**Kick-off: battery walking toy robot**

Our customer is an importer who supplies one large store chain and has its order renewed each year on the strength of its returns. It wants a battery walking robot for ages 3 and up, 100,000 a year. Toys that stop walking, or break when a child grabs them, would lose us the order.

**What it does**
- It walks forward on a hard floor at 25 mm/s or more, with swinging arms and a tune.
- It is white with black trim, with a cannon for its right hand and a claw for its left. A child can pose the arms.
- Its visor folds back by hand through at least 130° and stays where it is put. The green eyes show with the visor up or down.

**Size and supply**
- It stands 230 mm tall. With arms down it fits a box space 220 mm wide and 120 mm deep. It weighs at most 450 g with cells.
- It runs on 4.5 V from AAA cells (IEC R03, at most 10.5 x 44.5 mm), at about 1.6 W, for 1.5 hours a set, in rooms up to 40 °C. The cells are reached only with a tool.

**What it survives**
- A leg held while it walks: nothing breaks, and it walks on when let go.
- A 10° slope, without tipping.
- EN 71-1: a 90 N pull on head, hands and legs, a 0.34 N m twist at hip, knee and shoulder, and the drop, in which the cells strike their cover with 145 N.
- A 30 N push on a foot.
- Fingers: a driven gap that takes a 5 mm rod must never close below 12 mm.

**Our shop**
We are a toy moulder with a hand assembly line. Keep moving cores in the moulds few. The line cannot time, shim or adjust anything.

---

**What the child's hand asks of a leg**

1. *The foot push sets the leg's strength.* I expect 330 g, so the weight is only 3.2 N. A 30 N push at the sole acts 70 mm below the knee: 30 x 70 = 2,100 N mm. That is six times the standard's twist.

**Walking without falling over**

2. *Both boots stay on the floor.* If one boot lifts, the other's inner edge is still 5.4 mm from the robot's middle, so the robot topples unless the body first leans across. I let the boots shuffle instead. Each has two rollers that roll forward and lock backward.

3. *The roller's lock needs no spring.* A roller has 30 teeth, and a lip on the sole lies in them. The axle slots rise 15° toward the toe, so the weight keeps the teeth on the lip. Locking loses up to one pitch, 14π/30 = 1.5 mm at the tyre. The rollers stand 52 mm apart, for the slope.

4. *A link keeps each boot level.* On a rigid leg, a 14.5° swing would move the toe, 39 mm ahead of the knee, by 10 mm. A second link, 12 mm behind the 35 mm thigh, makes a parallelogram.
   - With the leg swung, the push loads the link with 2,100 / 11.6 = 180 N.
   - The acetal link has an H section with I = 22 mm⁴. It buckles at π² x 2,800 x 22 / 35² = about 500 N.
   - The 3.5 mm guide rod overhangs the torso by 10.1 mm to the link's middle: 180 x 10.1 / 4.21 = 430 MPa. Plain heading steel would yield, so this rod is 23MnB4, hardened to 35 HRC.

**One motor for four limbs**

5. *Two cranks half a turn apart swing the legs.* A motor for each leg would need timing and draw more current. Instead, pins of 3 mm throw run in slotted hip levers, 12 mm above the hips. The crankshaft's hexagon ends hold the phase. They fit in six positions, so the press's nest must set the two pins opposite. An eccentric of 2.7 mm on each crank lifts a link to a 16 mm rocker, which swings the arm asin(2.7/16) = 9.7° each way.

6. *Three gear stages give 72:1.* In two stages the last wheel would have about 85 teeth and be 42 mm across. The hip rod crosses 12 mm below the crankshaft, which leaves that wheel a radius of 10.7 mm. Stages of 8:36, 10:40 and 10:40 at module 0.5 keep every wheel under 21 mm.

7. *The torque suffices.*
   - Need: I take rolling drag as 0.3 of the 1.6 N on the moving boot. That boot gains up to 19 mm per radian of crank, so 0.3 x 1.6 x 19 = 9 mN m.
   - Supply: a 130-size motor gives 0.8 mN m at 4,700 rpm. Through 72:1 at 65% that is 37 mN m at 65 rpm.

8. *A clutch protects a held leg.* The output gear turns loose on the crankshaft, and a spring presses its 45° face teeth into a ring. At ride-over the spring is 4.6 mm short of its free length: 4.6 x 1.33 = 6.1 N. I estimate slip at 53 mN m greased and 90 dry. The motor stalls at about 140 on new cells and 100 on spent ones, so the greased clutch slips first. Dry, it is too close to the spent cells' stall to call.

9. *At each end of the swing the clutch cannot help,* because the pin's force passes through the crankshaft. The foot push then twists the hip with 30 x 34 = 1.02 N m and loads the lever's slot with 88 N. The slot is therefore closed at its end.

**Joints that stay where a child puts them**

10. *Rubber rings hold arms and visor.* Detents would need matching teeth and fixed poses. An 18 x 1.5 O-ring is squeezed to about 1.05 mm between each arm and its shoulder armour. Two 5 x 1.5 rings, squeezed by a sixth, hold the visor. The visor is a surface of revolution about the ear axis, so it clears the head's crest all the way back.

**Shells that open in one line**

11. *Torso, head and limbs are half shells.* Openings for shafts and necks lie on the seams, so they need no side cores. Walls are 1.8 mm in torso and head and mostly 1.5 mm in the limbs. They thicken to 2.8 mm where hips and shoulders pull. ABS suits them: it is tough, and trim can be cemented to it. A 90 N pull on a leg bears on the hip lever's collar at about 5 MPa.

**Cells, light and wires**

12. *Three AAA cells lie across the back.* Two hooked tabs and one captive screw hold their door. Springs press the cells with 3.9 N.

13. *No wire enters a limb.* Thin wires run through forks in the rear shell and up the hollow neck. Three plugs of two, three and four ways cannot be swapped. The eyes are on the switched supply and shine through a smoked polycarbonate lens and visor. A 0.75 A resettable fuse guards the rail.

**How it is made**

- ABS shells, trim, soles and gearbox: injection moulded. Only the boots' toe grooves need a slide among the shells.
- Lens and visor: injection moulded polycarbonate. The visor has a slide at each ear.
- Gears, cranks, levers, links, hubs and rollers: injection moulded acetal, which runs well on steel. Gates keep clear of running faces. The shoulder hub's mould needs a slide from each end.
- Tyres: pressed natural rubber.
- Rods, shafts and pins: cut and pointed on a header. Collars or blind seats set their depth.
- Contacts: stamped, nickel-plated strip. Springs: coiled wire.
- Bought: motor, speaker, switch, plugs, lamps, O-rings and screws.

**How it goes together**

1. Fit contacts, switch, speaker and sound board in the rear torso.
2. Press rods and gear shafts into the gearbox tray. Stand the right crank with its shaft in it, then add gears, spring, output gear and clutch ring.
3. Close the cover with its motor. Press on the left crank, its pin opposite the right one's, and hang on arm links, hubs and hip levers.
4. Close the head round lens and eye board. Hold the visor in place and push in the ear caps with their rings.
5. Lay drive and head in the rear torso, plug in, and fit the front with five screws.
6. Close each boot round sole, rollers and guide link. Screw the inner thigh to its lever, hang the boot on the knee pin, and close the thigh.
7. Close the arms round their hands, and the armour round arms and hubs.
8. Fit cells and door. For service, the same screws open torso and thighs. Cemented trim crosses the seams of boots and shoulder armour, so those stay shut.

**Check against the brief**

What this list says must change is not yet in the model that follows, and all of it holds up release.

- Speed 25 mm/s: met by calculation. Two pushes of 17.5 mm a turn, less 1.5 mm each, give 32 x 65 / 60 = 35 mm/s.
- Height 230 mm: met, at the visor's top: 204 + 25.9 x sin 84° = 229.8 mm.
- Box 220 x 120 mm: met, at about 180 x 96 mm with arms down.
- Mass 450 g: met on the 330 g estimate; to be weighed.
- Visor 130°: met, 149°.
- White with black trim, cannon and claw, swinging arms: met.
- Eyes, posable arms: provided; brightness, and the hold of arms and visor, to be tested.
- Tune: speaker and board are drawn, but the board's sound chip, transistors and fuse are not in the model yet and must be laid out.
- 1.6 W and 1.5 h: to be tested. The cells must give about 0.4 x 1.5 = 0.6 Ah.
- 40 °C room: to be tested. I estimate that the warm fuse still holds 0.45 A, against about 0.4 A walking, which is thin. A larger fuse has to be worked out against the plugs' 1 A.
- Cells behind a tool: met, by the door's screw. Each cell of at most 10.5 x 44.5 mm has 11 x 49 mm, spring included.
- No timing on the line: missed at the left crank, which needs a nest to hold its pin. The hexagons of shaft, cranks and clutch ring must give way to a section that fits one way only; its grip in acetal has to be worked out.
- Few moving cores: met. Boots, visor and shoulder hubs have slides.
- 100,000 a year: not shown. Mould cavities and line time must be worked out.
- Few returns: open. The importer must name a walking life, over which the wear of clutch, roller teeth and lips is to be tested.
- 10° slope: to be tested. It holds if the centre of mass is below about 140 mm.
- Held leg: to be tested, greased and dry. Since 90 mN m dry lies so near the stall at 100, a softer clutch spring must be worked out, and with it the pin's force on a leg held near the end of its swing.
- 90 N pulls and 0.34 N m twists: to be tested at every joint.
- 30 N foot push: missed at the hip rod, and to be tested. The guide rod has a margin of about two, but the hip lever's slot reaches roughly 60 MPa at the end of the swing, near acetal's limit of about 65, so the lever must be made thicker round it. The 2.5 mm hip rod lies in the same path, so it is hardened like the guide rod, as is its twin at the shoulder. It may still bend before the lever's hub bears on the torso. The hub's play in the torso must be worked out so that the hub bears first.
- Drop: to be tested. In a door 1.6 mm thick the screw tongue would see about 50 MPa, and ABS yields at about 45. The whole door is therefore 2 mm thick, which gives 50 x (1.6 / 2)² = 32 MPa at the tongue.
- Finger gaps: missed. The gap in front of the knee takes a 5 mm rod and closes under power. Those between the boots, about 9 mm, and between forearms and thighs, about 6 mm, also take the rod and are under 12 mm. All must be shielded or reshaped before approval. The knee needs a guard, the boots must be narrowed until they stand at least 12 mm apart, and the arms, hands included, must clear the legs by as much in every pose.
- Four running fits of 0.1 mm over 12 mm let a boot rock 1.9°. I accept that for parts that need no fitting.

design.py (build123d, millimetres) builds the pieces and their assembly, and ends with product, the parts list, where each made piece names the folder of its shop programs. Its other words: bodies: what moves as one, the first standing still; joins: how the copies of a body hold; joints: a tree, each at 0 in the pose drawn; stops: copies that meet at the end of a range; loops: pins that close a linkage; couples: gears, screws, belts and cables; followers: pushed along until they touch; rolls: how it runs on the floor; cables: drawn only; order: each copy with the way it comes from, and how far; show: about six seconds of the product at work; along: threaded on before the wire is fixed; yearly: how many are made in a year; spec: the ratings, loads, sizes and flows of such a product; turn: leaves its place by turning; drives: what moves each axis. Part 1 of 3:

FILE: design.py
"""Battery walking toy robot: one motor swings legs and arms, ratchet rollers turn the swing into steps."""

import math
from bisect import bisect
from functools import cache
from itertools import accumulate

from build123d import *


# Half shells are built lying on their seam, with Z out of the mould. In torso, head and arms X runs across and Y up;
# in legs and drive X runs to the rear and Y up. All depths

# ---- Mouldings
WALL, THIN_WALL = 1.8, 1.5
LIMB_WALL = 2.8  # where a limb's collar bears
DRAFT = 1.0
SKIRT = 2.0  # a skin runs this far past its seam
FAR = 45  # beyond any skin
BOND = 0.06  # cement gap under trim and round its pegs
SCREW_D, PILOT_D, SCREW_CLEAR_D = 2.3, 1.85, 2.6
BOSS_D, BOSS_NEST = 4.8, 1.2  # each boss nests in the end of the other half's screw well
WELL_D, WELL_OUTER_D, WELL_FLOOR = 4.8, 7.8, 3.0
PEG_D, PRESS, STEEL_PRESS = 2.5, 0.06, 0.03  # locating pegs; interference of hubs, and of steel in ABS
ROD_D, SHAFT_D, RUN = 2.5, 2.0, 0.2  # steel rods, gear shafts, play in a running bore
CLOSE, LOCATE = 0.1, 0.02  # play in the bores that keep gears in mesh and the body upright, and round a steel pin that only locates
LEAD = 0.4  # lead-in chamfer
SLOT_SPARE = 0.4  # a locating slot is this much longer than wide
CORNER_R, ROOT_R = 0.8, 0.5  # inside corners between walls, and at the roots of ribs
SHUT = 3  # lean of a window's edges, where the mould's halves shut on each other
GATE_SINK = 0.6  # a gate lies this far under a face that runs or seats

# ---- Axes
EAR_Z = 204
SHOULDER_Z = 168
HIP_Z = 107
LEG_X = 30.5
THIGH_L = 35
GUIDE_Y, GUIDE_D = 12, 3.5  # the guide link stands this far behind the thigh's pivots, on pins this thick
CRANK_R, CRANK_RISE = 3, 12
CRANK_Z = HIP_Z + CRANK_RISE
STRIDE = math.degrees(math.atan(CRANK_R / CRANK_RISE))
KNEE_Y = THIGH_L * math.sin(math.radians(STRIDE))
KNEE_Z = HIP_Z - THIGH_L * math.cos(math.radians(STRIDE))
VISOR_TRAVEL = 149
SWIVEL_LEFT, SWIVEL_RIGHT = 22, 33

# ---- Torso: rows of height, half width, front depth, rear depth
CHEST = [(126, 20.5, 18.5, 19), (133, 21.3, 19.5, 20), (137, 23, 21, 20.5), (144, 29, 23.5, 22), (152, 32, 25.5, 23), (161, 32.5, 26.5, 23.5), (170, 31.5, 25, 23), (177, 28, 21, 20.5), (181.5, 23.5, 17, 17), (184.5, 17.5, 13.4, 13.4)]
PELVIS = [(87.3, 4, 3, 3), (88.2, 9, 7, 7), (90.5, 15.5, 11.5, 11.5), (95, 22.8, 16, 16), (101, 25, 19, 19), (110, 26, 20.8, 20.8), (121, 25.3, 21.6, 21.6), (127, 24, 21.8, 21.8), (131, 22.8, 21.2, 21.2)]
CHEST_FULL, PELVIS_FULL = 2.8, 2.35
STUB = [(17, 155, 179.5, 12), (24, 148, 184, 16), (30, 146, 188.5, 18.3), (34.7, 145.5, 191, 19.3)]  # shoulder stub: x, bottom, top, depth
STUB_X = STUB[-1][0]
NECK_Z = CHEST[-1][0]
WAIST_Z, WAIST_STEP = 128.7, 0.6  # the ring above the belt
HIP_FLAT_X = 20.6
HIP_CUT = [(HIP_FLAT_X, 80), (FAR, 80), (FAR, 122), (26.5, 122), (HIP_FLAT_X, 118.5)]
BREASTPLATE = [(0, 146.8), (3.6, 146.8, 1), (7.4, 154.5, 4), (10.3, 161, 9), (7.5, 169.8, 1.6), (22.8, 179.8, 2), (27.8, 171, 10), (29.2, 159, 8), (22.5, 147, 15), (10.8, 141, 5), (5.8, 134.4, 3), (0, 134.4)]
BREASTPLATE_H = 1.4
DISC_Z, DISC_Y, DISC_D, DISC_RING_D = 160.7, 27.2, 11.4, 17
PANEL = [(21.8, 172.4), (14.3, 167.7), (16, 160.8), (24.4, 165.8)]
SHIELD = [(0, 128.4), (13.6, 128.4), (11.8, 114.8), (0, 101.3)]
SHIELD_H = 1.7
APRON = [(0, 124), (13.5, 124), (11.3, 109), (7.7, 95), (0, 92.5)]
BADGE = [(0, 130.6), (3.5, 130.6, 2), (5.8, 127.5, 3), (3.4, 122, 3), (0, 120.4)]
BADGE_MARK, BADGE_Y = [(0, 127.6), (3.2, 128.5), (0, 123.2)], 24.3
BELT = [(12, 123.6), (20.3, 124.4), (20.3, 128.6), (12, 128.6)]
BELT_SLOTS, BELT_SLOT_Z = (15.2, 17, 18.8), 126.4
BOX_RIB_X = -5
TORSO_SCREWS = [(29.6, 182.2), (-29.6, 182.2), (18.5, 138), (-18.5, 138), (0, 93.5)]

# ---- Back, with a bay for three AAA cells (IEC R03: 10.5 x 44.5 at most)
PACK = [(0, 128.5), (16, 128.5, 3), (14.5, 142, 2), (28, 143.5, 2), (28, 179, 1), (24.8, 182, 1), (19, 182, 1), (17, 183.4, 1), (0, 183.4)]
PACK_Y = 28.9
BAY_Z, BAY_L, BAY_H, CELL_PITCH = 163, 49.6, 33.4, 11
DOOR_T, DOOR_LAP, DOOR_SCREW_Z, DOOR_TAB_X, DOOR_TAB_W = 2, 1.4, 141.5, 10, 12
BAY_FLOOR_Y = PACK_Y - DOOR_T - 11
CELL_Y = BAY_FLOOR_Y + 5.3
CELL_L, CONTACT_T, CONTACT_W, CONTACT_H, CONTACT_TAB_W, CONTACT_TAB_L = 44.3, 0.3, 9.6, 10.7, 2.9, 5.5
BAY_WALL, CONTACT_LIP = 1.6, 1.5  # the lips stay outside the cells' circle, so that the shortest pip reaches its plate
TAG_BEND_AT, TAG_BEND, TAG_BEND_R = -BAY_WALL - 0.15, 30, 0.3
TAG_BEND_L = (TAG_BEND_R + CONTACT_T / 2) * math.radians(TAG_BEND)
DOOR_BOSS_D, KEEPER_D, KEEPER_T = 6.8, 4.8, 0.5
CELL_SPRING_D, CELL_SPRING_WIRE = 4.2, 0.4  # its end lies within the flat minus contact of an IEC 60086-2 R03 cell, 4.3 across at least
CELL_SPRING_L = BAY_L - 2 * CONTACT_T - CELL_L
SWITCH_Y, SWITCH_Z, SWITCH_TRAVEL, SWITCH_HOLES, SWITCH_EAR_T, SWITCH_SCREW_D = 22.3, 134, 3, 19, 0.4, 2
SWITCH_L, SWITCH_W, SWITCH_H, SWITCH_PITCH = 12.7, 6.6, 6.4, 4.7  # miniature slide switch, 2 A
DOOR_GRIPS_Z = (148, 150.5, 153)
GRILLE, GRILLE_HOLE_D = ((0, 1), (4.2, 6), (8.4, 12)), 1.6  # rings of sound holes: radius, count
SPEAKER_Z, SPEAKER_D, SPEAKER_T, POD_Y = 111.5, 27, 4.5, 23
BOARD_X, BOARD_Z, BOARD_Y, BOARD_W, BOARD_H, BOARD_T, BOARD_R = -20, 163.5, 8.5, 18, 28, 1.2, 2
BOARD_RESTS = [(4.8, -11.4), (-0.3, 11.4)]  # behind the sockets
WIRE_FORKS = [(13.5, 162, 0), (13.5, 149, 0), (8, 176.6, 90)]  # x, height, turn

# ---- Head: rows of height over the ears, half width, depth
HEAD = [(-12.5, 17.4, 18.2), (-9, 18.8, 19.4), (-3, 19.6, 20.2), (4, 19.5, 20), (11, 17.2, 17.5), (16.5, 12.6, 12.9), (19.6, 7.3, 7.5), (20.6, 3, 3)]
HEAD_FULL = 2.35
FACE = [(0, -7.2), (9.5, -6.6, 6), (14, -0.5, 7), (13.3, 7.8, 7), (8.3, 13.2, 6), (0, 13.4)]
FACE_FRAME = [(0, -11.4), (13, -11.4), (15.6, -3), (15.8, 7), (10.8, 15.2), (0, 16.2)]
FRAME_H = 1.3
CHEEK, CHEEK_Y, CHEEK_SLOPES = [(3, -11), (11.4, -11), (9.2, -5), (3, -6.4)], 20.8, (16, 21)  # a flat facet each side of the chin: its depth at its first corner, and its slopes up and across
CHIN = [(0, -11.9), (5.3, -11.9, 0.5), (3.3, -3.6, 0.8), (0, -3.6)]
CHIN_Y = 21.8
LENS_FACET = [(0, -2.8), (8, -2.8), (4, 11), (0, 11)]
CREST_W, CREST_R, CREST_FROM = 7.6, 23.4, 12
NECK_D, NECK_KEY_W, NECK_KEY_D = 25, 18, 8
EAR_X, EAR_BOSS_D, EAR_AXLE_D, EAR_KEY, EAR_CAP_D = 20.9, 16, 5.2, 9, 13.5
EAR_RING_D, EAR_CORD, GLAND_D, GLAND_X, GLAND_L, EAR_INNER_X = 5, 1.5, 7.7, 18.4, 2, 17  # a 5 x 1.5 O-ring, squeezed by a sixth between axle and gland
HEAD_SCREWS = [(9.5, -11.3), (-9.5, -11.3)]
EYE_X, EYE_Z, EYE_BOARD_Y, EYE_BOARD_W, EYE_BOARD_H, EYE_BOARD_Z = 6.5, 4.5, 9, 25, 11, 2.5
EYE_PIN_X, EYE_PIN_D = -3.4, 1.3  # clocks the board
VISOR = [(0, 25.9), (8, 25), (14.3, 22.1), (20.1, 15.7), (23.2, 7)]  # half width, radius
VISOR_T, VISOR_FROM, VISOR_TO, VISOR_PANEL_X = 1.4, -14, 84, 14.5
VISOR_MID, VISOR_HALF = (VISOR_FROM + VISOR_TO) / 2, (VISOR_TO - VISOR_FROM) / 2
VISOR_ARCH_Y, VISOR_ARCH_D = -45, 60.5
VISOR_STOP_Y = 14.3
VISOR_RING_D, VISOR_RING_X, VISOR_RING_T = 18.5, 21.7, 2.6

# ---- Arms, about the shoulder axis: ribs of lower point, upper point, depth
ARMOUR = [(35.2, -22.2, 35.2, 24, 19.6), (37.6, -23, 39, 25.8, 20.6), (39.4, -23, 46, 28.8, 22), (40.7, -22.6, 54, 27, 22.2), (41.7, -22, 60.3, 21.8, 20.8), (42.4, -21, 63.6, 15.7, 18.6)]
ARMOUR_FULL, ARMOUR_RING_X = 2.15, 39
ARMOUR_SCREWS = [(43.5, 17.5), (41, -11.5)]
SLANT = 30  # the upper arm swivels in the armour's slanted face
SWIVEL_X, SWIVEL_Y = (ARMOUR[-1][0] + ARMOUR[-1][2]) / 2, (ARMOUR[-1][1] + ARMOUR[-1][3]) / 2
CAP_X, CAP_TILT, CAP_W, CAP_L, CAP_H = 50.3, 14, 17, 39, 1.8
ELBOW, UPPER_ARM_TILT = (5.2, -5.2), {1: 15, -1: 2}  # where the upper arm leaves the ball, and how far it leans out
BALL_R, BALL_GAP, ARM_NECK_D, ARM_FLANGE_D = 14, 1.05, 15, 18
FOREARM = {1: (6.8, -17, 11.5), -1: (5.8, -17.8, 10)}  # left and right: its top from the swivel, and its outward tilt
LEFT_FOREARM = [(0, 15.5, 1.2), (4.5, 17, 0), (5.5, 18.6, 1), (16, 21.4, 35), (31, 21.2, 35), (43.5, 18, 1), (44.5, 17, 0), (45.8, 17, 0), (46, 18.7, 1), (52, 18.7, 1.5)]  # along, radius, blend
RIGHT_FOREARM = [(0, 14, 1.2), (4.5, 15.2, 0), (5.5, 16.4, 1), (15, 18.4, 35), (30, 18.3, 35), (42.5, 16.4, 1), (43.5, 15.4, 0), (53, 15.4, 1.2)]
DOME, CLAW_GAP = 0.9, 0.7
LUG_W, LUG_H = 3, 0.8  # four round the top of each forearm
ARM_SCREWS = (11, 39)  # along the forearm
STUD_AT, STUD_D, STUD_FOOT_D, STUD_SEAT, STUD_H = {1: 27, -1: 23.5}, 13, 8, {1: 21.6, -1: 18.8}, 2.6
PLATE = [(0, 10.5), (4.2, 10.5), (4.2, 15), (5.4, 15), (5, 36), (5, 41), (2.4, 47.5), (0, 47.5)]  # half width, along
PLATE_SIDE = [(10.5, 19.2), (14.9, 20.1), (15.1, 21), (24, 21.8), (41, 19.6), (47.5, 17.1)]  # along, height
PLATE_PEGS = (20.5, 31)
VENTS_X, VENT_AT, VENT_L, VENT_FLOOR, VENT_SLOPE = (-2.4, 0, 2.4), 33, 11, 20.2, 7.4
CANNON_D, CANNON_L, BARREL_D, BARREL_L, BARREL_PCD, BARRELS = 24, 8.5, 4.2, 4, 13.6, 6
BARREL_FOOT_D, BARREL_FOOT_L = 5.6, 1.8
CANNON_FLANGE_D = 26.8
CLAW_FINGERS = [(-14.5, 0), (14, 0), (17.5, -11), (17.5, -20), (11.5, -29), (1, -33), (-10, -33), (-10, -29), (0.5, -26), (6.5, -19.5), (5, -14), (-2, -10), (-14.5, -9)]
CLAW_THUMB = [(-14.3, -6), (-4, -6), (-7, -14), (-6, -18), (-1.5, -20.5), (-9, -24.5), (-15, -18)]
CLAW_CREASES = [[(5, -2), (6, -2), (14, -11), (13, -11)], [(5, -17.4), (18, -17.4), (18, -16.6), (5, -16.6)], [(4, -21), (5, -21), (9, -28), (8, -28)]]
FINGERS_CORE = [(-11.6, -2.6), (11.8, -2.6), (14.8, -11.4), (14.8, -19.2), (9.9, -26.9), (0.7, -31), (-4, -31.1), (-4, -29.4), (1.5, -27.8), (8.8, -20.4), (7.2, -12.2), (-1.2, -7.4), (-11.6, -6.5)]
THUMB_CORE = [(-12.4, -9.4), (-7.6, -10), (-9, -14), (-7.6, -19.4), (-9, -22), (-13, -17.4)]
CLAW_D, WRIST_W, WRIST_D = 22, 16, 12

# ---- Legs. Thigh: rows of height over the hip, front depth, rear depth, outer width, inner width
THIGH = [(-33.6, 15.6, 19.2, 15.2, 18), (-28, 16.2, 19.4, 15.8, 19), (-20, 15.8, 19.2, 15, 18.8), (-10, 14.8, 18.8, 12.8, 16.8), (0, 13.8, 18.2, 10.4, 13), (5, 12.7, 17, 9.3, 11.2), (9.5, 10, 13.4, 8, 9.4), (12.7, 6, 7.8, 5.2, 6), (13.6, 2.5, 3.2, 2.4, 2.6)]
THIGH_FULL, THIGH_BEVEL = 2.7, (1.2, 2.2)  # the lower edge's bevel: across, up
THIGH_RELIEF = [(9.5, 16.3), (19.5, 22.4)]  # clears the pelvis: width, radius about the hip
THIGH_PAD = [(-3.5, 4), (5, 4), (8, -14), (6, -24), (-4, -24), (-5.5, -12)]
THIGH_SCREWS = [(-9.4, -1.5), (-0.5, -17)]
SCOOP_D, SCOOP_Z = 8.4, 5.8  # the upper screw lies in a wide scoop
KNEE_D, KNEE_OUTER, KNEE_INNER = 18, 19.2, 21.2
TONGUE_R, TONGUE_W = 12.8, 6.2
TONGUE_REAR, GUIDE_T, GUIDE_W, GUIDE_EYE_D = GUIDE_Y + 4.1, 4.4, 5.6, 6.8
# Boot: rows of height, toe, heel, half width
FOOT = [(0, -38.8, 21, 24.4), (7, -39.3, 21, 24.8), (12.5, -39.2, 21, 24.8), (19, -36.6, 19, 24), (25, -32.4, 15, 21.2), (30, -26.8, 10, 16), (33.5, -19.5, 3, 9), (34.8, -13, -3, 3)]
SHIN = [(0, -17, 38.5, 20.6), (10, -18, 39, 21), (22, -18.5, 35.5, 21.2), (32, -18, 30, 21), (40, -17.2, 25.3, 20.2), (48, -16.2, 21.2, 18.6), (57, -15.2, 17.5, 16.8), (63, -15, 16.3, 16.4), (68.5, -15, 16, 16.4)]
BOOT_Z, WELT_Z = 2, 11.8  # lower edge of the shell, upper edge of the welt
FOOT_FULL, SHIN_FULL = 2.8, 2.4
COLLAR = [(64, -16.2, 17.2, 17.6), (65.2, -17, 18, 18.4), (67.8, -17, 18, 18.4), (69, -16.2, 17.2, 17.6)]
INSTEP_LUG = [(-13, 31), (-21.8, 31), (-20.4, 43, 2), (-13, 44.5)]
TOE_GROOVES, TOE_GROOVE_Z = [(3, 7.8), (10.3, 14.8)], (13.5, 25.5)
BOOT_SCREWS = [(-30, 18.5), (22, 20), (8.5, 52)]
ANKLE, ANKLE_D, ANKLE_W, ANKLE_T = (3, 30), 22, 21.7, 3.2
BAND_T, BAND_Z = 1.5, 16.3
BAND = [(-29.7, 40), (-27.2, BAND_Z, 3), (3, BAND_Z), (3, 18.7), (-4.6, 18.7, 11.2), (-7.8, 25.7), (-21.7, 26, 2), (-22.8, 40)]  # along, height; its ends run round the ankle discs
# Sole and rollers
ROLLERS_Y, TYRE_D, DRUM_D, TYRE_W, RATCHET_D, RATCHET_ROOT_D, RATCHET_W, RATCHET_TEETH = (-26, 26), 14, 10, 9, 12, 10.6, 3.5, 30
ROLLER_GATE_R, ROLLER_GATE_D = 4.15, 1.7  # the gate's dimple lies outside the axle's seat
ROLLER_W, AXLE_L, TYRE_STRETCH = TYRE_W + RATCHET_W + 0.5, 28, 0.6
TYRE_ROOM = 0.5  # more room in the sole ahead of each tyre, which grows as it is stretched onto its drum
SLOT_SLOPE, ROLLER_SHIFT, ROLLER_SPARE = 15, 0.9, 0.3  # each axle's slots rise toward the toe: travel to the rear, and to spare ahead
SOLE, SOLE_R = [(-13, -36), (13, -36), (13, 35.5), (-13, 35.5)], 7
SOLE_Z, SOLE_T = 2.25, 1.9
SOLE_TAB_X, SOLE_TAB_Y = (10.5, 16), (-14, 14)
LIP_Z, LIP_TIP = TYRE_D / 2 - SOLE_Z + 0.05, RATCHET_ROOT_D / 2 + 0.14
LIP_T, LIP_POST, LIP_CHEEK = 2.2, 2.6, 1.5  # the lip, the post that it stands on, and the wall that ties the post to both sides of the sole

# ---- Drive: 8:36, 10:40, 10:40 = 72:1, so 4700 rpm at the motor gives 65 strides a minute
MODULE, SHIFT, BACKLASH, MESH_PLAY = 0.5, 0.25, 0.06, 0.1
WHEEL_ADDENDUM = 1.2  # long teeth stay in mesh with all the play of the bores taken up
MOTOR_TEETH, FIRST_TEETH, PINION_TEETH, WHEEL_TEETH = 8, 36, 10, 40
STAGE = MODULE * (PINION_TEETH + WHEEL_TEETH) / 2 + MESH_PLAY
SECOND_Z = CRANK_Z + STAGE
FIRST_Z = SECOND_Z + STAGE
MOTOR_Z = FIRST_Z + MODULE * (MOTOR_TEETH + FIRST_TEETH) / 2 + MESH_PLAY
WHEEL_W, FIRST_X, SECOND_X, OUTPUT_X, PINION_L = 2.5, -7.2, -4.3, -0.9, 3.8
END_PLAY, SECOND_END = 0.15, 2.45
BOX_W, BOX_INNER, BOX_D, BOX_BOTTOM, BOX_TOP, COVER_T = 9.2, 7.7, 12.8, 100, 173.5, 2
CLEAR_X = BOX_W + 0.3  # where cranks and hubs begin
BOX_SCREWS = [(-8.3, 104.3), (-8.5, 169.2), (8.5, 169.2)]
MOTOR_D, MOTOR_FLATS, MOTOR_L, MOTOR_BOSS_D, MOTOR_SHAFT_L, MOTOR_HOLES = 20.4, 15.4, 25.1, 6.15, 11.8, 12.4  # 130-size can
CLUTCH_D, CLUTCH_T, CLUTCH_TEETH, CLUTCH_H, CLUTCH_FLANK = 12.6, 2.4, 8, 0.6, 45
CRANK_D, CRANK_HEX, RING_SEAT = 2.9, 2.5, 0.6  # the crankshaft is round in the middle, with hexagon ends; its shoulder lies this deep in the clutch ring
JOURNAL_D, JOURNAL_X, ECCENTRIC, ECCENTRIC_D, CRANK_PIN_D = 5.4, 6.9, 2.7, 11.2, 4
ECCENTRIC_LAG = 30  # degrees behind the crank pin
LINK_X, LINK_T, LEVER_X, LEVER_T = 9.9, 2.6, 12.9, 3
HIP_HUB_D, HIP_HEX, HIP_HEX_L, LEVER_W = 8, 6.6, 6, 10
HIP_SCREW_Z = THIGH_RELIEF[0][0] - HIP_HEX_L - WALL  # from the thigh's seam
ROCKER_L, ROCKER_PIN_D, SHOULDER_HUB_D, SHOULDER_KEY = 16, 4.6, 8.4, 9
LINK_L = math.hypot(ROCKER_L, SHOULDER_Z - CRANK_Z)
ROD_POINT, COLLAR_H, COLLAR_STEP = 0.4, 1, 0.7
PIVOT_SEAT = 3.2  # a pivot rod's collar stops this far from the middle plane
SHAFT_FLOORS = {FIRST_Z: 11.1, SECOND_Z: 8.3}  # each gear shaft bottoms in the tray, this far from the middle plane
SHAFT_BOSSES = {FIRST_Z: END_PLAY - FIRST_X, SECOND_Z: END_PLAY - SECOND_X}  # and its gear runs against a boss that ends here
GEAR_GATE_R, GEAR_GATE_D = 4.6, 2.6  # the gate's dimple in a wheel's face
PINION_X, PINION_FLOOR, PINION_WAY_D = COVER_T - MOTOR_SHAFT_L, 1, 6.2  # the motor's shaft ends on the pinion's floor
GUIDE_ROD_L, PIVOT_ROD_L, CRANKSHAFT_L, GEAR_SHAFT_L, KNEE_PIN_L, GUIDE_PIN_L = 68, 40, 23, 14, 23, 10
CLUTCH_SPRING_D, CLUTCH_SPRING_WIRE, CLUTCH_SPRING_COILS, CLUTCH_SPRING_FREE, CLUTCH_SPRING_L = 3.8, 0.4, 5, 10, JOURNAL_X + OUTPUT_X

# ---- Electrics
TAG_HOLE_D, TAG_HOLE_AT, MOTOR_TAG_X = 1.2, -3.9, 7.6
LED_PITCH, LEAD_HOLE_D = 2.54, 0.9
# Molex PicoBlade 53047 sockets with 51021 plugs. No two have the same number of ways: ways, x and y on the sound board
SOCKETS = {"Supply": (4, 0, -11.4), "Motor": (2, -3.7, 11.4), "Eye": (3, 3.7, 11.4)}
PIN_PITCH, PIN_OFFSET, PIN_HOLE_D, SOCKET_W, SOCKET_H, PLUG_FOOT, PLUG_H = 1.25, -0.45, 0.5, 3.2, 4.2, 1.7, 5.7
WIRE_BEND = 3.3  # radius of a wire where it leaves its plug
PAD_PITCH, PAD_HOLE_D = 3.7, 0.7  # the eye board's wire pads
EYE_PADS = {"eyes plus": (-3.3, -3.6), "eyes minus": (-3.3 - PAD_PITCH, -3.6)}

# ---- How the halves lie in the robot
FRONT = Plane.XZ.location
REAR = Plane((0, 0, 0), x_dir=(-1, 0, 0), z_dir=(0, 1, 0)).location
LEFT = Plane.YZ.location
RIGHT = Plane((0, 0, 0), x_dir=(0, -1, 0), z_dir=(-1, 0, 0)).location
OUTWARD = {1: LEFT, -1: RIGHT}  # side 1 is the robot's left


# ---- Shapes that many pieces use
def both_sides(half):
    """A symmetric outline from its right half, which starts and ends on the middle."""
    inner = half[1:-1]
    ends = [p if abs(p[1] - q[1]) > 1e-6 else None for p, q in ((half[0], half[1]), (half[-1], half[-2]))]
    return [p for p in (ends[0], *inner, ends[1], *((-p[0], *p[1:]) for p in inner[::-1])) if p]


def flipped(points):
    return [(-p[0], *p[1:]) for p in points]


def oblong(x0, y0, x1, y1):
    return [(x0, y0), (x1, y0), (x1, y1), (x0, y1)]


def outline(points, r=0, grow=0):
    """A face through corners (x, y) or (x, y, radius), grown all round."""
    if sum(a[0] * b[1] - b[0] * a[1] for a, b in zip(points, points[1:] + points[:1])) < 0:
        points = points[::-1]
    spots, corners = [Vector(*p[:2]) for p in points], []
    for k, p in enumerate(spots):
        a, b = (p - spots[k - 1]).normalized(), (spots[(k + 1) % len(spots)] - p).normalized()
        radius = points[k][2] if len(points[k]) > 2 else r
        p = p + (a + b).cross(Vector(0, 0, 1)) * (grow / (1 + a.dot(b)))
        if radius and a.cross(b).length > 1e-3:
            radius = max(radius + math.copysign(1, a.cross(b).Z) * grow, 0.2)
            turn = math.acos(a.dot(b)) / 2
            reach = radius * math.tan(turn)
            corners.append([p - a * reach, p + (b - a).normalized() * radius * (1 / math.cos(turn) - 1), p + b * reach])
        else:
            corners.append([p])
    edges = []
    for before, corner in zip(corners[-1:] + corners, corners):
        edges.append(Edge.make_line(before[-1], corner[0]))
        if len(corner) == 3:
            edges.append(Edge.make_three_point_arc(*corner))
    return Face(Wire(edges))


def prism(points, z0, z1, draft=0, r=0, grow=0):
    """An outline drawn from z0 to z1; with draft it narrows toward z1."""
    foot = Pos(0, 0, z0) * outline(points, r, grow)
    if not draft:
        return Solid.extrude(foot, (0, 0, z1 - z0))
    top = Pos(0, 0, z1) * outline(points, r, grow - abs(z1 - z0) * math.tan(math.radians(draft)))
    return Solid.make_loft([foot.outer_wire(), top.outer_wire()], ruled=True)


def post(x, y, d, z0, z1, draft=0):
    """A round post or hole, d across at z0; with draft it narrows toward z1."""
    plane = Plane((x, y, z0), x_dir=(0.6, 0.8, 0), z_dir=(0, 0, z1 - z0))
    if not draft:
        return Solid.make_cylinder(d / 2, abs(z1 - z0), plane)
    return Solid.make_cone(d / 2, d / 2 - abs(z1 - z0) * math.tan(math.radians(draft)), abs(z1 - z0), plane)


def mouth(x, y, d, z, way, lead=LEAD):
    """The lead-in of a hole that opens at z, upward (way 1) or downward (-1)."""
    return post(x, y, d + 2 * lead + 0.2, z + 0.1 * way, z - (lead + 0.1) * way, 45)


def spigot(x, y, d, z0, z1, lead=LEAD):
    """A round post that is chamfered at z1."""
    edge = z1 - math.copysign(lead, z1 - z0)
    return post(x, y, d, z0, edge) + post(x, y, d, edge, z1, 45)


def hexagon(flats):
    return [(flats / math.sqrt(3) * math.sin(k * math.pi / 3), flats / math.sqrt(3) * math.cos(k * math.pi / 3)) for k in range(6)]


def hex_mouth(flats, z, way, lead=LEAD):
    """The lead-in of a hexagon socket."""
    return prism(hexagon(flats + 2 * lead + 0.2), z + 0.1 * way, z - (lead + 0.1) * way, 45)


def turned(profile, at=(0, 0), angle=0):
    """A round body from corners (along, radius, blend). Its axis lies in the seam, through at, angle from X."""
    face = Rot(-90, 0, 0) * outline(profile)
    return Pos(*at) * Rot(0, 0, angle) * Solid.revolve(face, 360, Axis.X)


def upright(profile, x=0, y=0):
    """A round body along Z from corners (radius, z, blend)."""
    return Pos(x, y) * Solid.revolve(Rot(90, 0, 0) * outline(profile), 360, Axis.Z)


def arch(a, b, depth, full, tilt):
    """One rib of a skin, from a over the given depth to b. full: 2 is an ellipse, 3 fuller."""
    half, lean = (b - a).length / 2, math.tan(math.radians(2 * DRAFT))
    along = (b - a).normalized()
    up = Vector(0, 0, 1) + tilt
    turns = [k * math.pi / 200 for k in range(201)]
    rises = [abs(math.sin(t)) ** (2 / full) * depth for t in turns]
    flat = [(-half - lean * SKIRT, -SKIRT), *((-(half - lean * h) * math.copysign(abs(math.cos(t)) ** (2 / full), math.cos(t)), h) for t, h in zip(turns, rises)), (half + lean * SKIRT, -SKIRT)]
    fine = [(a + b) / 2 + along * s + up * h for s, h in flat]
    run = [0, *accumulate((q - p).length for p, q in zip(fine, fine[1:]))]
    spots = [(bisect(run, s := run[-1] * k / 14) - 1, s) for k in range(1, 14)]
    points = [fine[0], *(fine[i] + (fine[i + 1] - fine[i]) * ((s - run[i]) / (run[i + 1] - run[i])) for i, s in spots), fine[-1]]
    ways = [(along * lean + up * way).normalized() * (run[-1] / 14) for way in (1, -1)]
    return Wire([Edge.make_spline(points, ways, parameters=list(range(15)), scale=False), Edge.make_line(fine[-1], fine[0])])


def flowing(ribs, count):
    """Ribs at even steps, on curves that pass through the given ones and never overshoot them."""
    steps = [max(math.dist(a[:2], b[:2]), math.dist(a[2:4], b[2:4]), abs(a[4] - b[4])) for a, b in zip(ribs, ribs[1:])]
    rates = [[(v - u) / h for u, v in zip(a, b)] for a, b, h in zip(ribs, ribs[1:], steps)]
    slopes = [rates[0], *([2 * p * q / (p + q) if p * q > 0 else 0 for p, q in zip(a, b)] for a, b in zip(rates, rates[1:])), rates[-1]]
    out = []
    for i in range(count):
        s, k = i * sum(steps) / (count - 1), 0
        while k < len(steps) - 1 and s > steps[k]:
            s, k = s - steps[k], k + 1
        t, h = s / steps[k], steps[k]
        out.append([(1 + 2 * t) * (1 - t) ** 2 * a + t * (1 - t) ** 2 * h * p + t * t * (3 - 2 * t) * b + t * t * (t - 1) * h * q for a, b, p, q in zip(ribs[k], ribs[k + 1], slopes[k], slopes[k + 1])])
    return out


@cache
def hull(ribs, full, inset=0, count=18):
    """A smooth half body through ribs (x0, y0, x1, y1, depth), or the same one inset. Its end faces lean by the draft."""
    rows, wires = [(Vector(*r[:2]), Vector(*r[2:4]), r[4]) for r in flowing(ribs, count)], []
    for k, (a, b, depth) in enumerate(rows):
        before, after = rows[max(k - 1, 0)], rows[min(k + 1, count - 1)]
        run = (after[0] + after[1] - before[0] - before[1]) / 2
        ahead = (b - a).cross(Vector(0, 0, 1)).normalized()
        way = math.copysign(1, ahead.dot(run))
        ahead, slope = ahead * way, (after[2] - before[2]) / abs(ahead.dot(run))
        in_a, in_b = ((after[i] - before[i]).normalized().cross(Vector(0, 0, (2 * i - 1) * way)) * inset for i in (0, 1))
        depth += slope * ahead.dot(in_a + in_b) / 2 - inset * math.hypot(1, slope)
        wires.append(arch(a + in_a, b + in_b, depth, full, ahead * math.tan(math.radians(DRAFT)) * (1 - 2 * k / (count - 1))))
    return Solid.make_loft(wires)


def whole(half):
    """Both halves of a body that is the same on each side of its seam."""
    with BuildPart() as body:
        add(half)
        split(bisect_by=Plane.XY)
        mirror(about=Plane.XY)
    return body.part


def below(level=0):
    """All that lies on the other side of a seam."""
    return Solid.make_box(600, 600, FAR, Plane((-300, -300, level - FAR)))


def beyond(at, angle, draft=DRAFT):
    """What lies past a drafted wall, which stands on the seam at a point, reaches 100 to each side and faces the given angle."""
    return Pos(*at) * Rot(0, 0, angle) * Rot(0, -draft, 0) * Solid.make_box(100, 200, 120, Plane((0, -100, -60)))


def raised(body, points, height, r=0, grow=0, bevel=0):
    """A panel of the given outline that stands proud of a skin."""
    panel = (Pos(0, 0, height) * body) & prism(points, 2.5, FAR, r=r, grow=grow)
    if bevel:
        top = max((f for f in panel.faces() if f.normal_at().Z > 0.3), key=lambda f: f.area)
        panel = panel.chamfer(bevel, None, top.edges())
    return panel


def bosses(places):
    """Screw bosses that reach from the wall to just past the seam."""
    edge = 0.3 - BOSS_NEST
    return [post(x, y, BOSS_D, edge, FAR, -0.5) + post(x, y, BOSS_D, edge, -BOSS_NEST, 45) - post(x, y, PILOT_D + 0.12, -SKIRT, FAR, 0.5) for x, y in places]


def wells(places):
    """The sunk holes down which the screws go."""
    return [post(x, y, WELL_D, WELL_FLOOR, FAR, -0.5) for x, y in places]


def well_walls(places):
    """The tubes round the wells, each with a floor, a screw hole and a nest for the boss."""
    return [post(x, y, WELL_OUTER_D, 0, FAR, -0.5) - post(x, y, SCREW_CLEAR_D + 0.1, -1, WELL_FLOOR + 1, DRAFT) - post(x, y, BOSS_D + 0.2, -1, BOSS_NEST, DRAFT) - mouth(x, y, BOSS_D + 0.2, 0, -1, 0.3) for x, y in places]


def locating_slot(at, dowel, width, z0, z1, draft=0):
    """A slot that points at a dowel: it keeps two mouldings from turning, whatever their shrinkage."""
    w, l = width / 2, (width + SLOT_SPARE) / 2
    return Pos(*at) * Rot(0, 0, math.degrees(math.atan2(dowel[1] - at[1], dowel[0] - at[0]))) * prism(oblong(-l, -w, l, w), z0, z1, draft, r=w - 0.05)


def gate_pocket(x, d, z, way):
    """The dimple that hides a gate's stub, in a face that looks up (way 1) or down (-1)."""
    return post(x, 0, d, z, z - way * GATE_SINK, 15)


def tie(at, angle, width, start):
    """A web that joins a boss to the wall beside it."""
    return Pos(*at) * Rot(0, 0, angle) * prism(oblong(start, -width / 2, 6, width / 2), 0, FAR, -0.5)


def seat(x, y, d, z0, z1, grip=3):
    """A hole that leads in wide and has its size only for the grip at its end."""
    step = z1 - grip
    return [post(x, y, d + 0.6, z0 - 0.1, step - LEAD, 0.5), post(x, y, d + 0.6 - (step - z0 - 0.3) * 2 * math.tan(math.radians(0.5)), step - LEAD, step + 0.1, 30), post(x, y, d, z0, z1 + 1)]


def corners(form, low=-FAR, high=300):
    """A half form's edges that stand off its seam, between two heights."""
    return [e for e in form.edges() if (e @ 0.5).Z > 3 and low < (e @ 0.5).Y < high]


def rounded(form, r=CORNER_R):
    """A hollow with its floor's rim rounded."""
    return form.fillet(r, form.faces().sort_by(Axis.Z)[-1].edges())


def shell(skin, room):
    """A moulding: its outer form less its inner form."""
    with BuildPart() as piece:
        add(skin)
        add(room, mode=Mode.SUBTRACT)
    return piece.part


def opposite(shape):
    """The same piece for the other side."""
    with BuildPart() as piece:
        add(shape.mirror(Plane.YZ))
    return piece.part


# ---- Torso
def chest(rear=False, inset=0):
    return hull(tuple((-w, z, w, z, row[rear]) for z, w, *row in CHEST), CHEST_FULL, inset, 20)


def pelvis(rear=False, inset=0):
    return hull(tuple((-w, z, w, z, row[rear]) for z, w, *row in PELVIS), PELVIS_FULL, inset, 20)


def stubs(inset=0):
    body = hull(tuple((x, z0, x, z1, depth) for x, z0, z1, depth in STUB), 2.1, inset, 8)
    if inset:
        body -= beyond((STUB_X - inset, SHOULDER_Z), 0)
        body = body.fillet(CORNER_R, max(corners(body), key=lambda e: e.center().X).edges())
    return [body, body.mirror(Plane.YZ)]


def torso_skin(rear):
    with BuildPart() as skin:
        add(pelvis(rear))
        add(beyond((0, WAIST_Z), 90) - Pos(0, 0.3) * pelvis(rear, WAIST_STEP), mode=Mode.SUBTRACT)
        if rear:
            # Lugs in which the guide rod's slot ends
            add(Rot(0, 90, 0) * post(-GUIDE_Y, HIP_Z, GUIDE_D + 4.7, -HIP_FLAT_X - 1, HIP_FLAT_X + 1))
        add([prism(side, -SKIRT - 1, FAR, -0.6) for side in (HIP_CUT, flipped(HIP_CUT))], mode=Mode.SUBTRACT)
        add(chest(rear))
        add(stubs())
    return skin.part


def torso_room(rear):
    """The inside of either half, with the openings for neck, shoulders and hips."""
    with BuildPart() as room:
        add(pelvis(rear, WALL) - beyond((0, PELVIS[-1][0] - WALL), 90))
        fillet(corners(room, low=HIP_Z), CORNER_R)
        add([prism(side, -SKIRT - 1, FAR, -0.6, grow=WALL) for side in (HIP_CUT, flipped(HIP_CUT))], mode=Mode.SUBTRACT)
        add(chest(rear, WALL) - beyond((0, NECK_Z - WALL), 90))
        add(stubs(WALL))
        # Pads behind the shoulders and hips
        for x, z, reach in ((STUB_X, SHOULDER_Z, 9), (HIP_FLAT_X, HIP_Z, 8)):
            pad = oblong(x - LIMB_WALL, z - reach, x - 1, z + reach)
            add([prism(side, 0, FAR, -DRAFT) for side in (pad, flipped(pad))], mode=Mode.SUBTRACT)
        add(below())
        add(prism(oblong(-NECK_KEY_W / 2, NECK_Z - 5, NECK_KEY_W / 2, NECK_Z + 5), NECK_KEY_D + 0.05, -1, -SHUT, grow=-0.09))
        add(turned(oblong(-FAR, 0, FAR, (SHOULDER_HUB_D + 2 * RUN) / 2), (0, SHOULDER_Z)))
        add(turned(oblong(-FAR, 0, FAR, (HIP_HUB_D + 2 * RUN) / 2), (0, HIP_Z)))
    return room.part


def panel_peg(side):
    return side * sum(p[0] for p in PANEL) / 4, sum(p[1] for p in PANEL) / 4


@cache
def torso_front_forms():
    with BuildPart() as skin:
        add(torso_skin(False))
        # Breastplate, with pockets for the panels and a ring round the disc
        plate = raised(chest(), both_sides(BREASTPLATE), BREASTPLATE_H, bevel=0.9)
        add(plate.cut(*(prism(side, 0, FAR, r=0.6, grow=0.7) for side in (PANEL, flipped(PANEL)))))
        add(upright([(0, 25), (DISC_RING_D / 2 + 1, 25), (DISC_RING_D / 2 - 2, DISC_Y), (0, DISC_Y)], 0, DISC_Z))
        # Apron, belt, shield and badge
        add(raised(pelvis(), both_sides(APRON), 0.4))
        for side in (1, -1):
            belt = raised(pelvis(), [(side * x, z) for x, z in BELT], 0.7, r=0.4)
            add(belt.cut(*(prism(oblong(side * x - 0.4, BELT_SLOT_Z - 1.4, side * x + 0.4, BELT_SLOT_Z + 1.4), 0, FAR) for x in BELT_SLOTS)))
        add(raised(pelvis(), both_sides(SHIELD), SHIELD_H, bevel=1.1))
        add(prism(both_sides(BADGE), BADGE_Y - 3.8, BADGE_Y, 8, grow=0.3))
        add(prism(both_sides(BADGE_MARK), BADGE_Y + 0.5, BADGE_Y - 0.7, 25, r=0.3, grow=0.3), mode=Mode.SUBTRACT)
    with BuildPart() as room:
        add(torso_room(False))
        add(bosses(TORSO_SCREWS), mode=Mode.SUBTRACT)
        add([tie(at, angle, 3.8, 1.1) for at, angle in zip(TORSO_SCREWS, (0, 180, -22, 202))], mode=Mode.SUBTRACT)
        # Ribs that hold the gearbox by its front, top and bottom
        ribs = [prism(oblong(BOX_RIB_X - 0.6, z0, BOX_RIB_X + 0.6, z1), 5, FAR, -0.5) for z0, z1 in ((BOX_BOTTOM - 2.5, BOX_BOTTOM + 12), (BOX_TOP - 8, BOX_TOP + 2.5))]
        add([rib - prism(oblong(-10, BOX_BOTTOM, 10, BOX_TOP), BOX_D, 0, -DRAFT) for rib in ribs], mode=Mode.SUBTRACT)
        add([post(x, z, PEG_D, 15, FAR) for x, z in (panel_peg(1), panel_peg(-1), (0, DISC_Z))])
    return skin.part, room.part


def make_torso_front():
    return shell(*torso_front_forms())


def door_outline():
    w, z0, z1 = BAY_L / 2 + DOOR_LAP, BAY_Z - BAY_H / 2 - DOOR_LAP, BAY_Z + BAY_H / 2
    return both_sides([(0, DOOR_SCREW_Z - 3.8), (4, DOOR_SCREW_Z - 3.8, 3), (4, z0, 1), (w, z0, 1.5), (w, z1, 0.5), (0, z1)])


def contact_places():
    """Side and height of the tags of the bay's plus and minus plates, then of its two bridges."""
    return (1, BAY_Z + CELL_PITCH), (-1, BAY_Z - CELL_PITCH), (1, BAY_Z), (-1, BAY_Z)

@cache
def torso_rear_forms():
    # Seen from behind, so its X runs to the robot's right
    bay = oblong(-BAY_L / 2, BAY_Z - BAY_H / 2, BAY_L / 2, BAY_Z + BAY_H / 2)
    door_y = PACK_Y - DOOR_T
    with BuildPart() as pack:
        add(prism(both_sides(PACK), 0.5, PACK_Y, DRAFT))
    with BuildPart() as pocket:
        add(prism(bay, BAY_FLOOR_Y, PACK_Y + 1, -0.5))
        fillet(pocket.faces().sort_by(Axis.Z)[0].edges().filter_by(Axis.X), CORNER_R)
        # Cradles between the cells, and lips that hold the contact plates to the end walls
        for z in (BAY_Z - CELL_PITCH / 2, BAY_Z + CELL_PITCH / 2):
            add(prism(oblong(-16, z - 0.9, 16, z + 0.9), BAY_FLOOR_Y - 1, BAY_FLOOR_Y + 2.6, 8), mode=Mode.SUBTRACT)
            fillet(pocket.edges(Select.NEW), ROOT_R)
        for side in (1, -1):
            for z in (BAY_Z + k * CELL_PITCH for k in (-1.5, -0.5, 0.5, 1.5)):
                lip = side * (BAY_L / 2 - CONTACT_T - 0.05)
                add(prism(oblong(lip, max(z - CONTACT_LIP - 0.3, bay[0][1] + 0.3), lip + side * 1.1, min(z + CONTACT_LIP + 0.3, bay[2][1] - 0.3)), BAY_FLOOR_Y, PACK_Y, -0.6))
                add(prism(oblong(lip - side, z - CONTACT_LIP, lip, z + CONTACT_LIP), BAY_FLOOR_Y - 1, BAY_FLOOR_Y + CONTACT_LIP), mode=Mode.SUBTRACT)
    with BuildPart() as skin:
        add(torso_skin(True))
        add(pack.part)
        add(upright([(0, 12), (SPEAKER_D / 2 + WALL + 0.2, 12), (SPEAKER_D / 2 + WALL, POD_Y, 1.2), (0, POD_Y)], 0, SPEAKER_Z))
        add(pocket.part, mode=Mode.SUBTRACT)
        add(prism(door_outline(), door_y, PACK_Y + 1, grow=0.2), mode=Mode.SUBTRACT)
        # Recesses for the door's boss, and for the washer that keeps its screw
        add([post(0, DOOR_SCREW_Z, DOOR_BOSS_D + 0.4, door_y - DOOR_T, PACK_Y, -DRAFT), post(0, DOOR_SCREW_Z, KEEPER_D + 0.3, door_y - DOOR_T - KEEPER_T - 0.2, PACK_Y, -DRAFT)], mode=Mode.SUBTRACT)
        add(wells(TORSO_SCREWS), mode=Mode.SUBTRACT)
    with BuildPart() as room:
        add(torso_room(True))
        add(rounded(prism(oblong(-13.2, PACK[0][1] + WALL, 13.2, BAY_Z), 7, PACK_Y - WALL, 0.5, r=1)))
        # The rounded corner of the speaker's pocket centres its rim
        add(rounded(post(0, SPEAKER_Z, SPEAKER_D + 2 * ROOT_R + 0.1, POD_Y - WALL, 10, -0.5), ROOT_R))
        add(prism(oblong(-BAY_L / 2 - 0.5, bay[0][1], BAY_L / 2 + 0.5, bay[2][1]), BAY_FLOOR_Y - BAY_WALL, FAR, -0.5, grow=BAY_WALL), mode=Mode.SUBTRACT)
        add(well_walls(TORSO_SCREWS), mode=Mode.SUBTRACT)
        # Bosses for the door's screw, the switch and the board, and a fence that clocks the board
        add(prism(oblong(-5.1, DOOR_SCREW_Z - 4.7, 5.1, BAY_Z), door_y - DOOR_T - 1.6, FAR, r=4), mode=Mode.SUBTRACT)
        add(prism(oblong(-BOSS_D / 2, DOOR_SCREW_Z - BOSS_D / 2, BOSS_D / 2, BAY_Z), door_y - 8.6, FAR, -0.5, r=BOSS_D / 2 - 0.2), mode=Mode.SUBTRACT)
        add(post(0, DOOR_SCREW_Z, PILOT_D + 0.1, door_y - 9, FAR, 0.5))
        for x in (SWITCH_HOLES / 2, -SWITCH_HOLES / 2):
            add(post(x, SWITCH_Z, 2.2 * SWITCH_SCREW_D, SWITCH_Y, FAR, -0.5), mode=Mode.SUBTRACT)
            add(post(x, SWITCH_Z, 0.8 * SWITCH_SCREW_D + 0.05, SWITCH_Y - 1, PACK_Y - 1, 0.5))
        fence = -BOARD_X - BOARD_W / 2 - 0.1
        add(prism(oblong(fence - 1.1, BOARD_Z - 9, fence, BOARD_Z + 1), BOARD_Y - BOARD_T, BAY_FLOOR_Y - 1, -0.5), mode=Mode.SUBTRACT)
        add(post(-BOARD_X, BOARD_Z, BOSS_D, BOARD_Y, BAY_FLOOR_Y, -0.5) - post(-BOARD_X, BOARD_Z, PILOT_D + 0.1, BOARD_Y - 1, BAY_FLOOR_Y - 1.3, 0.5), mode=Mode.SUBTRACT)
        add([post(-BOARD_X - x, BOARD_Z + y, 2, BOARD_Y, BAY_FLOOR_Y - 1, -0.5) for x, y in BOARD_RESTS], mode=Mode.SUBTRACT)
        # Forks that keep the wires off the links
        add([Pos(-x, z) * Rot(0, 0, turn) * prism(oblong(s * 0.55, -1, s * 1.75, 1), BAY_FLOOR_Y - 5.6, BAY_FLOOR_Y - 1, -0.5) for x, z, turn in WIRE_FORKS for s in (1, -1)], mode=Mode.SUBTRACT)
        # Cradles that hold the gearbox by its back and sides
        for z in (BAY_Z - BAY_H / 2 - 0.8, SHOULDER_Z):
            cradle = prism(oblong(-COVER_T - 2.5, z - 0.6, BOX_W + 2, z + 0.6), BOX_D - 2, BAY_FLOOR_Y - 1, -0.5)
            add(cradle - prism(oblong(-COVER_T, 0, BOX_W, 300), BOX_D, 0), mode=Mode.SUBTRACT)
        # Openings for the door's tabs, the contacts' tags with room to bend them, the switch's knob, the sound and the guide rod
        for x in (DOOR_TAB_X, -DOOR_TAB_X):
            window = prism(oblong(x - DOOR_TAB_W / 2 - 0.3, bay[2][1] - 0.5, x + DOOR_TAB_W / 2 + 0.3, bay[2][1] + 3), door_y, 10, -SHUT)
            add(window - beyond((x, bay[2][1] + DOOR_LAP + 0.6), 90, 0.5))
        for side, z in contact_places():
            add(prism(oblong(-side * BAY_L / 2, z - (CONTACT_TAB_W + RUN) / 2, -side * (BAY_L / 2 - 1.1), z + (CONTACT_TAB_W + RUN) / 2), 10, BAY_FLOOR_Y + 0.5))
            add(prism(oblong(-side * (BAY_L / 2 + 1.6), z - 2.2, -side * (BAY_L / 2 - 2), z + 2.2), 9, BAY_FLOOR_Y - BAY_WALL + 0.05, DRAFT))
        add(prism(oblong(-1.7 - SWITCH_TRAVEL / 2, SWITCH_Z - 1.7, 1.7 + SWITCH_TRAVEL / 2, SWITCH_Z + 1.7), 20, FAR))
        add([post(r * math.cos(k * 2 * math.pi / n), SPEAKER_Z + r * math.sin(k * 2 * math.pi / n), GRILLE_HOLE_D, POD_Y - 3, FAR) for r, n in GRILLE for k in range(n)])
        r, lean = GUIDE_D / 2, math.tan(math.radians(SHUT))
        wide, narrow = r + 0.03 + (GUIDE_Y + 1) * lean, r + 0.03 - (r + 0.05) * lean
        add(Rot(0, 90, 0) * prism([(1, HIP_Z - wide), (1, HIP_Z + wide), (-GUIDE_Y - r - 0.05, HIP_Z + narrow, r), (-GUIDE_Y - r - 0.05, HIP_Z - narrow, r)], -FAR, FAR))
    return skin.part, room.part


def make_torso_rear():
    return shell(*torso_rear_forms())


def make_battery_door():
    # Z = 0 is its inner face
    top = BAY_Z + BAY_H / 2
    with BuildPart() as door:
        add(prism(door_outline(), 0, DOOR_T))
        # Two tabs as thick as the door hook under the bay's lip; their roots follow the top cell
        tab = [(top - 3.8, 0), (top - 1.6, -DOOR_T), (top + DOOR_LAP - 0.6, -DOOR_T), (top + DOOR_LAP, 0.6 - DOOR_T), (top + DOOR_LAP, 0)]
        add([LEFT * prism(tab, x - DOOR_TAB_W / 2, x + DOOR_TAB_W / 2) for x in (DOOR_TAB_X, -DOOR_TAB_X)])
        # The screw's head is sunk in a boss
        add(post(0, DOOR_SCREW_Z, DOOR_BOSS_D, 0, -DOOR_T, 3))
        add([post(0, DOOR_SCREW_Z, SCREW_CLEAR_D, -3, 1), post(0, DOOR_SCREW_Z, WELL_D, 0, DOOR_T + 1, -DRAFT)], mode=Mode.SUBTRACT)
        add([prism(oblong(-5, z - 0.5, 5, z + 0.5), DOOR_T, DOOR_T + 0.4, 20) for z in DOOR_GRIPS_Z])
    return door.part


@cache
def chest_panel_forms():
    with BuildPart() as skin:
        add(raised(chest(), PANEL, BREASTPLATE_H + 0.4, r=0.6))
    with BuildPart() as room:
        add(Pos(0, 0, BOND) * chest())
        add(post(*panel_peg(1), PEG_D - BOND, 19.8, FAR), mode=Mode.SUBTRACT)
    return skin.part, room.part


def make_left_chest_panel():
    return shell(*chest_panel_forms())


def make_right_chest_panel():
    return opposite(make_left_chest_panel())


def make_chest_disc():
    with BuildPart() as disc:
        add(upright([(0, 0), (DISC_D / 2, 0), (DISC_D / 2 - 0.1, 1.3, 0.7), (2.5, 2.2, 8), (0, 2.2)]))
        add(post(0, 0, PEG_D - BOND, 0, -3.2))
    return disc.part


# ---- Head, about the ear axis
def skull(inset=0):
    return hull(tuple((-w, z, w, z, depth) for z, w, depth in HEAD), HEAD_FULL, inset, 18)


def face_window(grow=0):
    """The opening of the face, between the tips of crest and chin."""
    tips = [prism(tip, 3, FAR, -0.6, grow=-grow - 0.1) for tip in (oblong(-CREST_W / 2 - 0.3, CREST_FROM, CREST_W / 2 + 0.3, FAR), both_sides(CHIN))]
    return prism(both_sides(FACE), 4, FAR - 1, 0.6, grow=grow + 0.1).cut(*tips)


def crest(inset=0):
    w, r = CREST_W / 2 - inset - 0.15, CREST_R - 1.2 * inset
    return turned([(-w - 1.8, 0), (-w, r, 0.6), (w, r, 0.6), (w + 1.8, 0)])


def head_skin():
    top = NECK_Z - EAR_Z
    with BuildPart() as skin:
        add(skull())
        add(turned([(HEAD[0][0] + 0.5, 0), (HEAD[0][0] + 0.5, 17), (-15.4, NECK_D / 2), (top + 0.05, NECK_D / 2), (top + 0.3, 0)], angle=90))
        add(prism(oblong(-NECK_KEY_W / 2, top - 3, NECK_KEY_W / 2, top + 2), -SKIRT, NECK_KEY_D, DRAFT))
        add(prism(oblong(-NECK_KEY_W / 2 - 2.5, top - WALL - 1.9, NECK_KEY_W / 2 + 2.5, top - WALL - 0.1), -SKIRT, NECK_KEY_D + 1.5, DRAFT, r=0.3))
        add([turned([(17, 0), (17, EAR_BOSS_D / 2), (EAR_X - 0.05, EAR_BOSS_D / 2, 0.5), (EAR_X + 0.07, 0)], angle=a) for a in (0, 180)])
        add(crest() - beyond((0, CREST_FROM), -90))
    return skin.part


def head_room():
    with BuildPart() as room:
        add(skull(WALL) - beyond((0, HEAD[0][0] + WALL), -90))
        add(turned([(-10, 0), (-10, 15), (-11.3, 15), (-14.4, NECK_D / 2 - WALL), (-17.6, NECK_D / 2 - WALL), (-17.4, 0)], angle=90))
        add(prism(oblong(-NECK_KEY_W / 2, -30, NECK_KEY_W / 2, -15), -SKIRT - 0.5, NECK_KEY_D - WALL, SHUT, grow=0.2 - WALL))
        # Behind each ear a pad carries the axle; the friction ring's gland lies outside it and leads in
        add([prism(oblong(s * EAR_INNER_X, -4.5, s * EAR_X, 4.5), 0, FAR, -DRAFT) for s in (1, -1)], mode=Mode.SUBTRACT)
        bore, gland = (EAR_AXLE_D + RUN) / 2, GLAND_D / 2
        add([turned([(14, 0), (14, bore), (GLAND_X, bore), (GLAND_X, gland), (EAR_X - 0.7, gland), (EAR_X + 0.3, gland + 0.5), (EAR_X + 2, gland + 0.5), (EAR_X + 2, 0)], angle=a) for a in (0, 180)])
        add(crest(WALL) - beyond((0, CREST_FROM + 3.5), -90))
        add(below())
    return room.part


@cache
def head_front_forms():
    with BuildPart() as skin:
        add(head_skin())
        add(raised(skull(), both_sides(FACE_FRAME), FRAME_H, bevel=0.8))
        cheek = prism(CHEEK, 14, CHIN_Y - 0.3, DRAFT, grow=0.1) & Pos(*CHEEK[0], CHEEK_Y) * Rot(*CHEEK_SLOPES, 0) * below()
        add([cheek, cheek.mirror(Plane.YZ)])
        add(prism(both_sides(CHIN), 17.5, CHIN_Y, 3))
        # Ribs on which the lowered visor stops
        top = VISOR_STOP_Y * math.tan(math.radians(VISOR_FROM)) + 0.09
        add([prism(oblong(s * 15, top - 1.7, s * (EAR_X - 0.4), top), 3, VISOR_STOP_Y, 0.5) for s in (1, -1)])
    with BuildPart() as room:
        add(head_room())
        add(face_window())
        add(bosses(HEAD_SCREWS), mode=Mode.SUBTRACT)
    return skin.part, room.part


def make_head_front():
    return shell(*head_front_forms())


@cache
def head_rear_forms():
    # The back of the head
    with BuildPart() as skin:
        add(head_skin())
        add(post(0, EYE_BOARD_Z, 2 * BOSS_D, 0, -EYE_BOARD_Y - 2))
        add(wells(HEAD_SCREWS), mode=Mode.SUBTRACT)
    with BuildPart() as room:
        add(head_room())
        add(well_walls(HEAD_SCREWS), mode=Mode.SUBTRACT)
        # The eye board's post, cored from behind, with a rib that ends in a pin
        add(post(0, EYE_BOARD_Z, BOSS_D + 0.6, -EYE_BOARD_Y, FAR, -0.5) - post(0, EYE_BOARD_Z, PILOT_D + 0.1, -EYE_BOARD_Y - 0.5, -EYE_BOARD_Y + 7, 0.5), mode=Mode.SUBTRACT)
        add(prism(oblong(2, EYE_BOARD_Z - 0.75, -EYE_PIN_X + 0.8, EYE_BOARD_Z + 0.75), -EYE_BOARD_Y, FAR, -0.6), mode=Mode.SUBTRACT)
        add(post(-EYE_PIN_X, EYE_BOARD_Z, EYE_PIN_D, -EYE_BOARD_Y + 0.5, -EYE_BOARD_Y - BOARD_T, DRAFT), mode=Mode.SUBTRACT)
    return skin.part - post(0, EYE_BOARD_Z, 2.8, 0, FAR, -0.5), room.part


def make_head_rear():
    return shell(*head_rear_forms())


@cache
def face_lens_forms():
    with BuildPart() as skin:
        add((Pos(0, 0, 0.3) * skull()) & face_window(-0.12))
        add((Pos(0, 0, 0.6) * skull()) & prism(both_sides(LENS_FACET), 5, FAR, r=0.5))
        add(skull(WALL + BOND) & prism(both_sides(FACE), 3.5, FAR, 0.6, grow=1))
    # Hollowed behind the window to an even wall, so that the eyes shine through
    return skin.part, skull(WALL + BOND + 1.4) + below(9.6) + (skull(1.2) & face_window(-1.5))


def make_face_lens():
    return shell(*face_lens_forms())


def visor_sweep(inset):
    """The visor's surface, all round the ear axis."""
    points = [Vector(x, r) for x, r in flipped(VISOR[:0:-1]) + VISOR]
    ways = [(b - a).normalized() for a, b in zip(points[:1] + points[:-1], points[1:] + points[-1:])]
    points = [p + way.cross(Vector(0, 0, inset)) for p, way in zip(points, ways)]
    with BuildPart() as body:
        with BuildSketch(Plane.XZ.rotated((180, 0, 0))):
            with BuildLine():
                Spline(*points)
                Polyline(points[-1], (points[-1].X, 0), (points[0].X, 0), points[0])
            make_face()
        revolve(axis=Axis.X)
    return body.part


def visor_sector():
    rise = FAR / math.tan(math.radians(VISOR_HALF))
    return Rot(0, -90, 0) * prism([(0, 0), (rise, -FAR), (FAR, -FAR), (FAR, FAR), (rise, FAR)], -FAR, FAR)


def past_ear(angle):
    return Rot(0, 0, angle) * beyond((VISOR_RING_X, 0), 0, 0.6)


def ear_key():
    """A square, wide enough to pass the friction ring"""
    half = EAR_KEY / 2
    return [(*corner, 2.5) for corner in oblong(-half, -half, half, half)]


def make_visor():
    """Z points to the middle of the shield."""
    with BuildPart() as visor:
        add(visor_sweep(0.35))
        add(visor_sweep(0) & prism(oblong(-VISOR_PANEL_X, -FAR, VISOR_PANEL_X, FAR), -FAR, FAR))
        add(visor_sweep(VISOR_T + 0.2), mode=Mode.SUBTRACT)
        add(visor_sector(), mode=Mode.INTERSECT)
        # The lower edge arches over the chin
        add(post(0, VISOR_ARCH_Y, VISOR_ARCH_D, 0, FAR), mode=Mode.SUBTRACT)
        for a in (0, 180):
            x0, x1 = VISOR_RING_X, VISOR_RING_X + VISOR_RING_T
            add(turned([(x0 - 1, 0), (x0 - 1, VISOR_RING_D / 2), (x1, VISOR_RING_D / 2, 0.8), (x1, 0)], angle=a) & past_ear(a))
        add(Rot(0, 90, 0) * prism(ear_key(), -FAR, FAR), mode=Mode.SUBTRACT)
    return visor.part
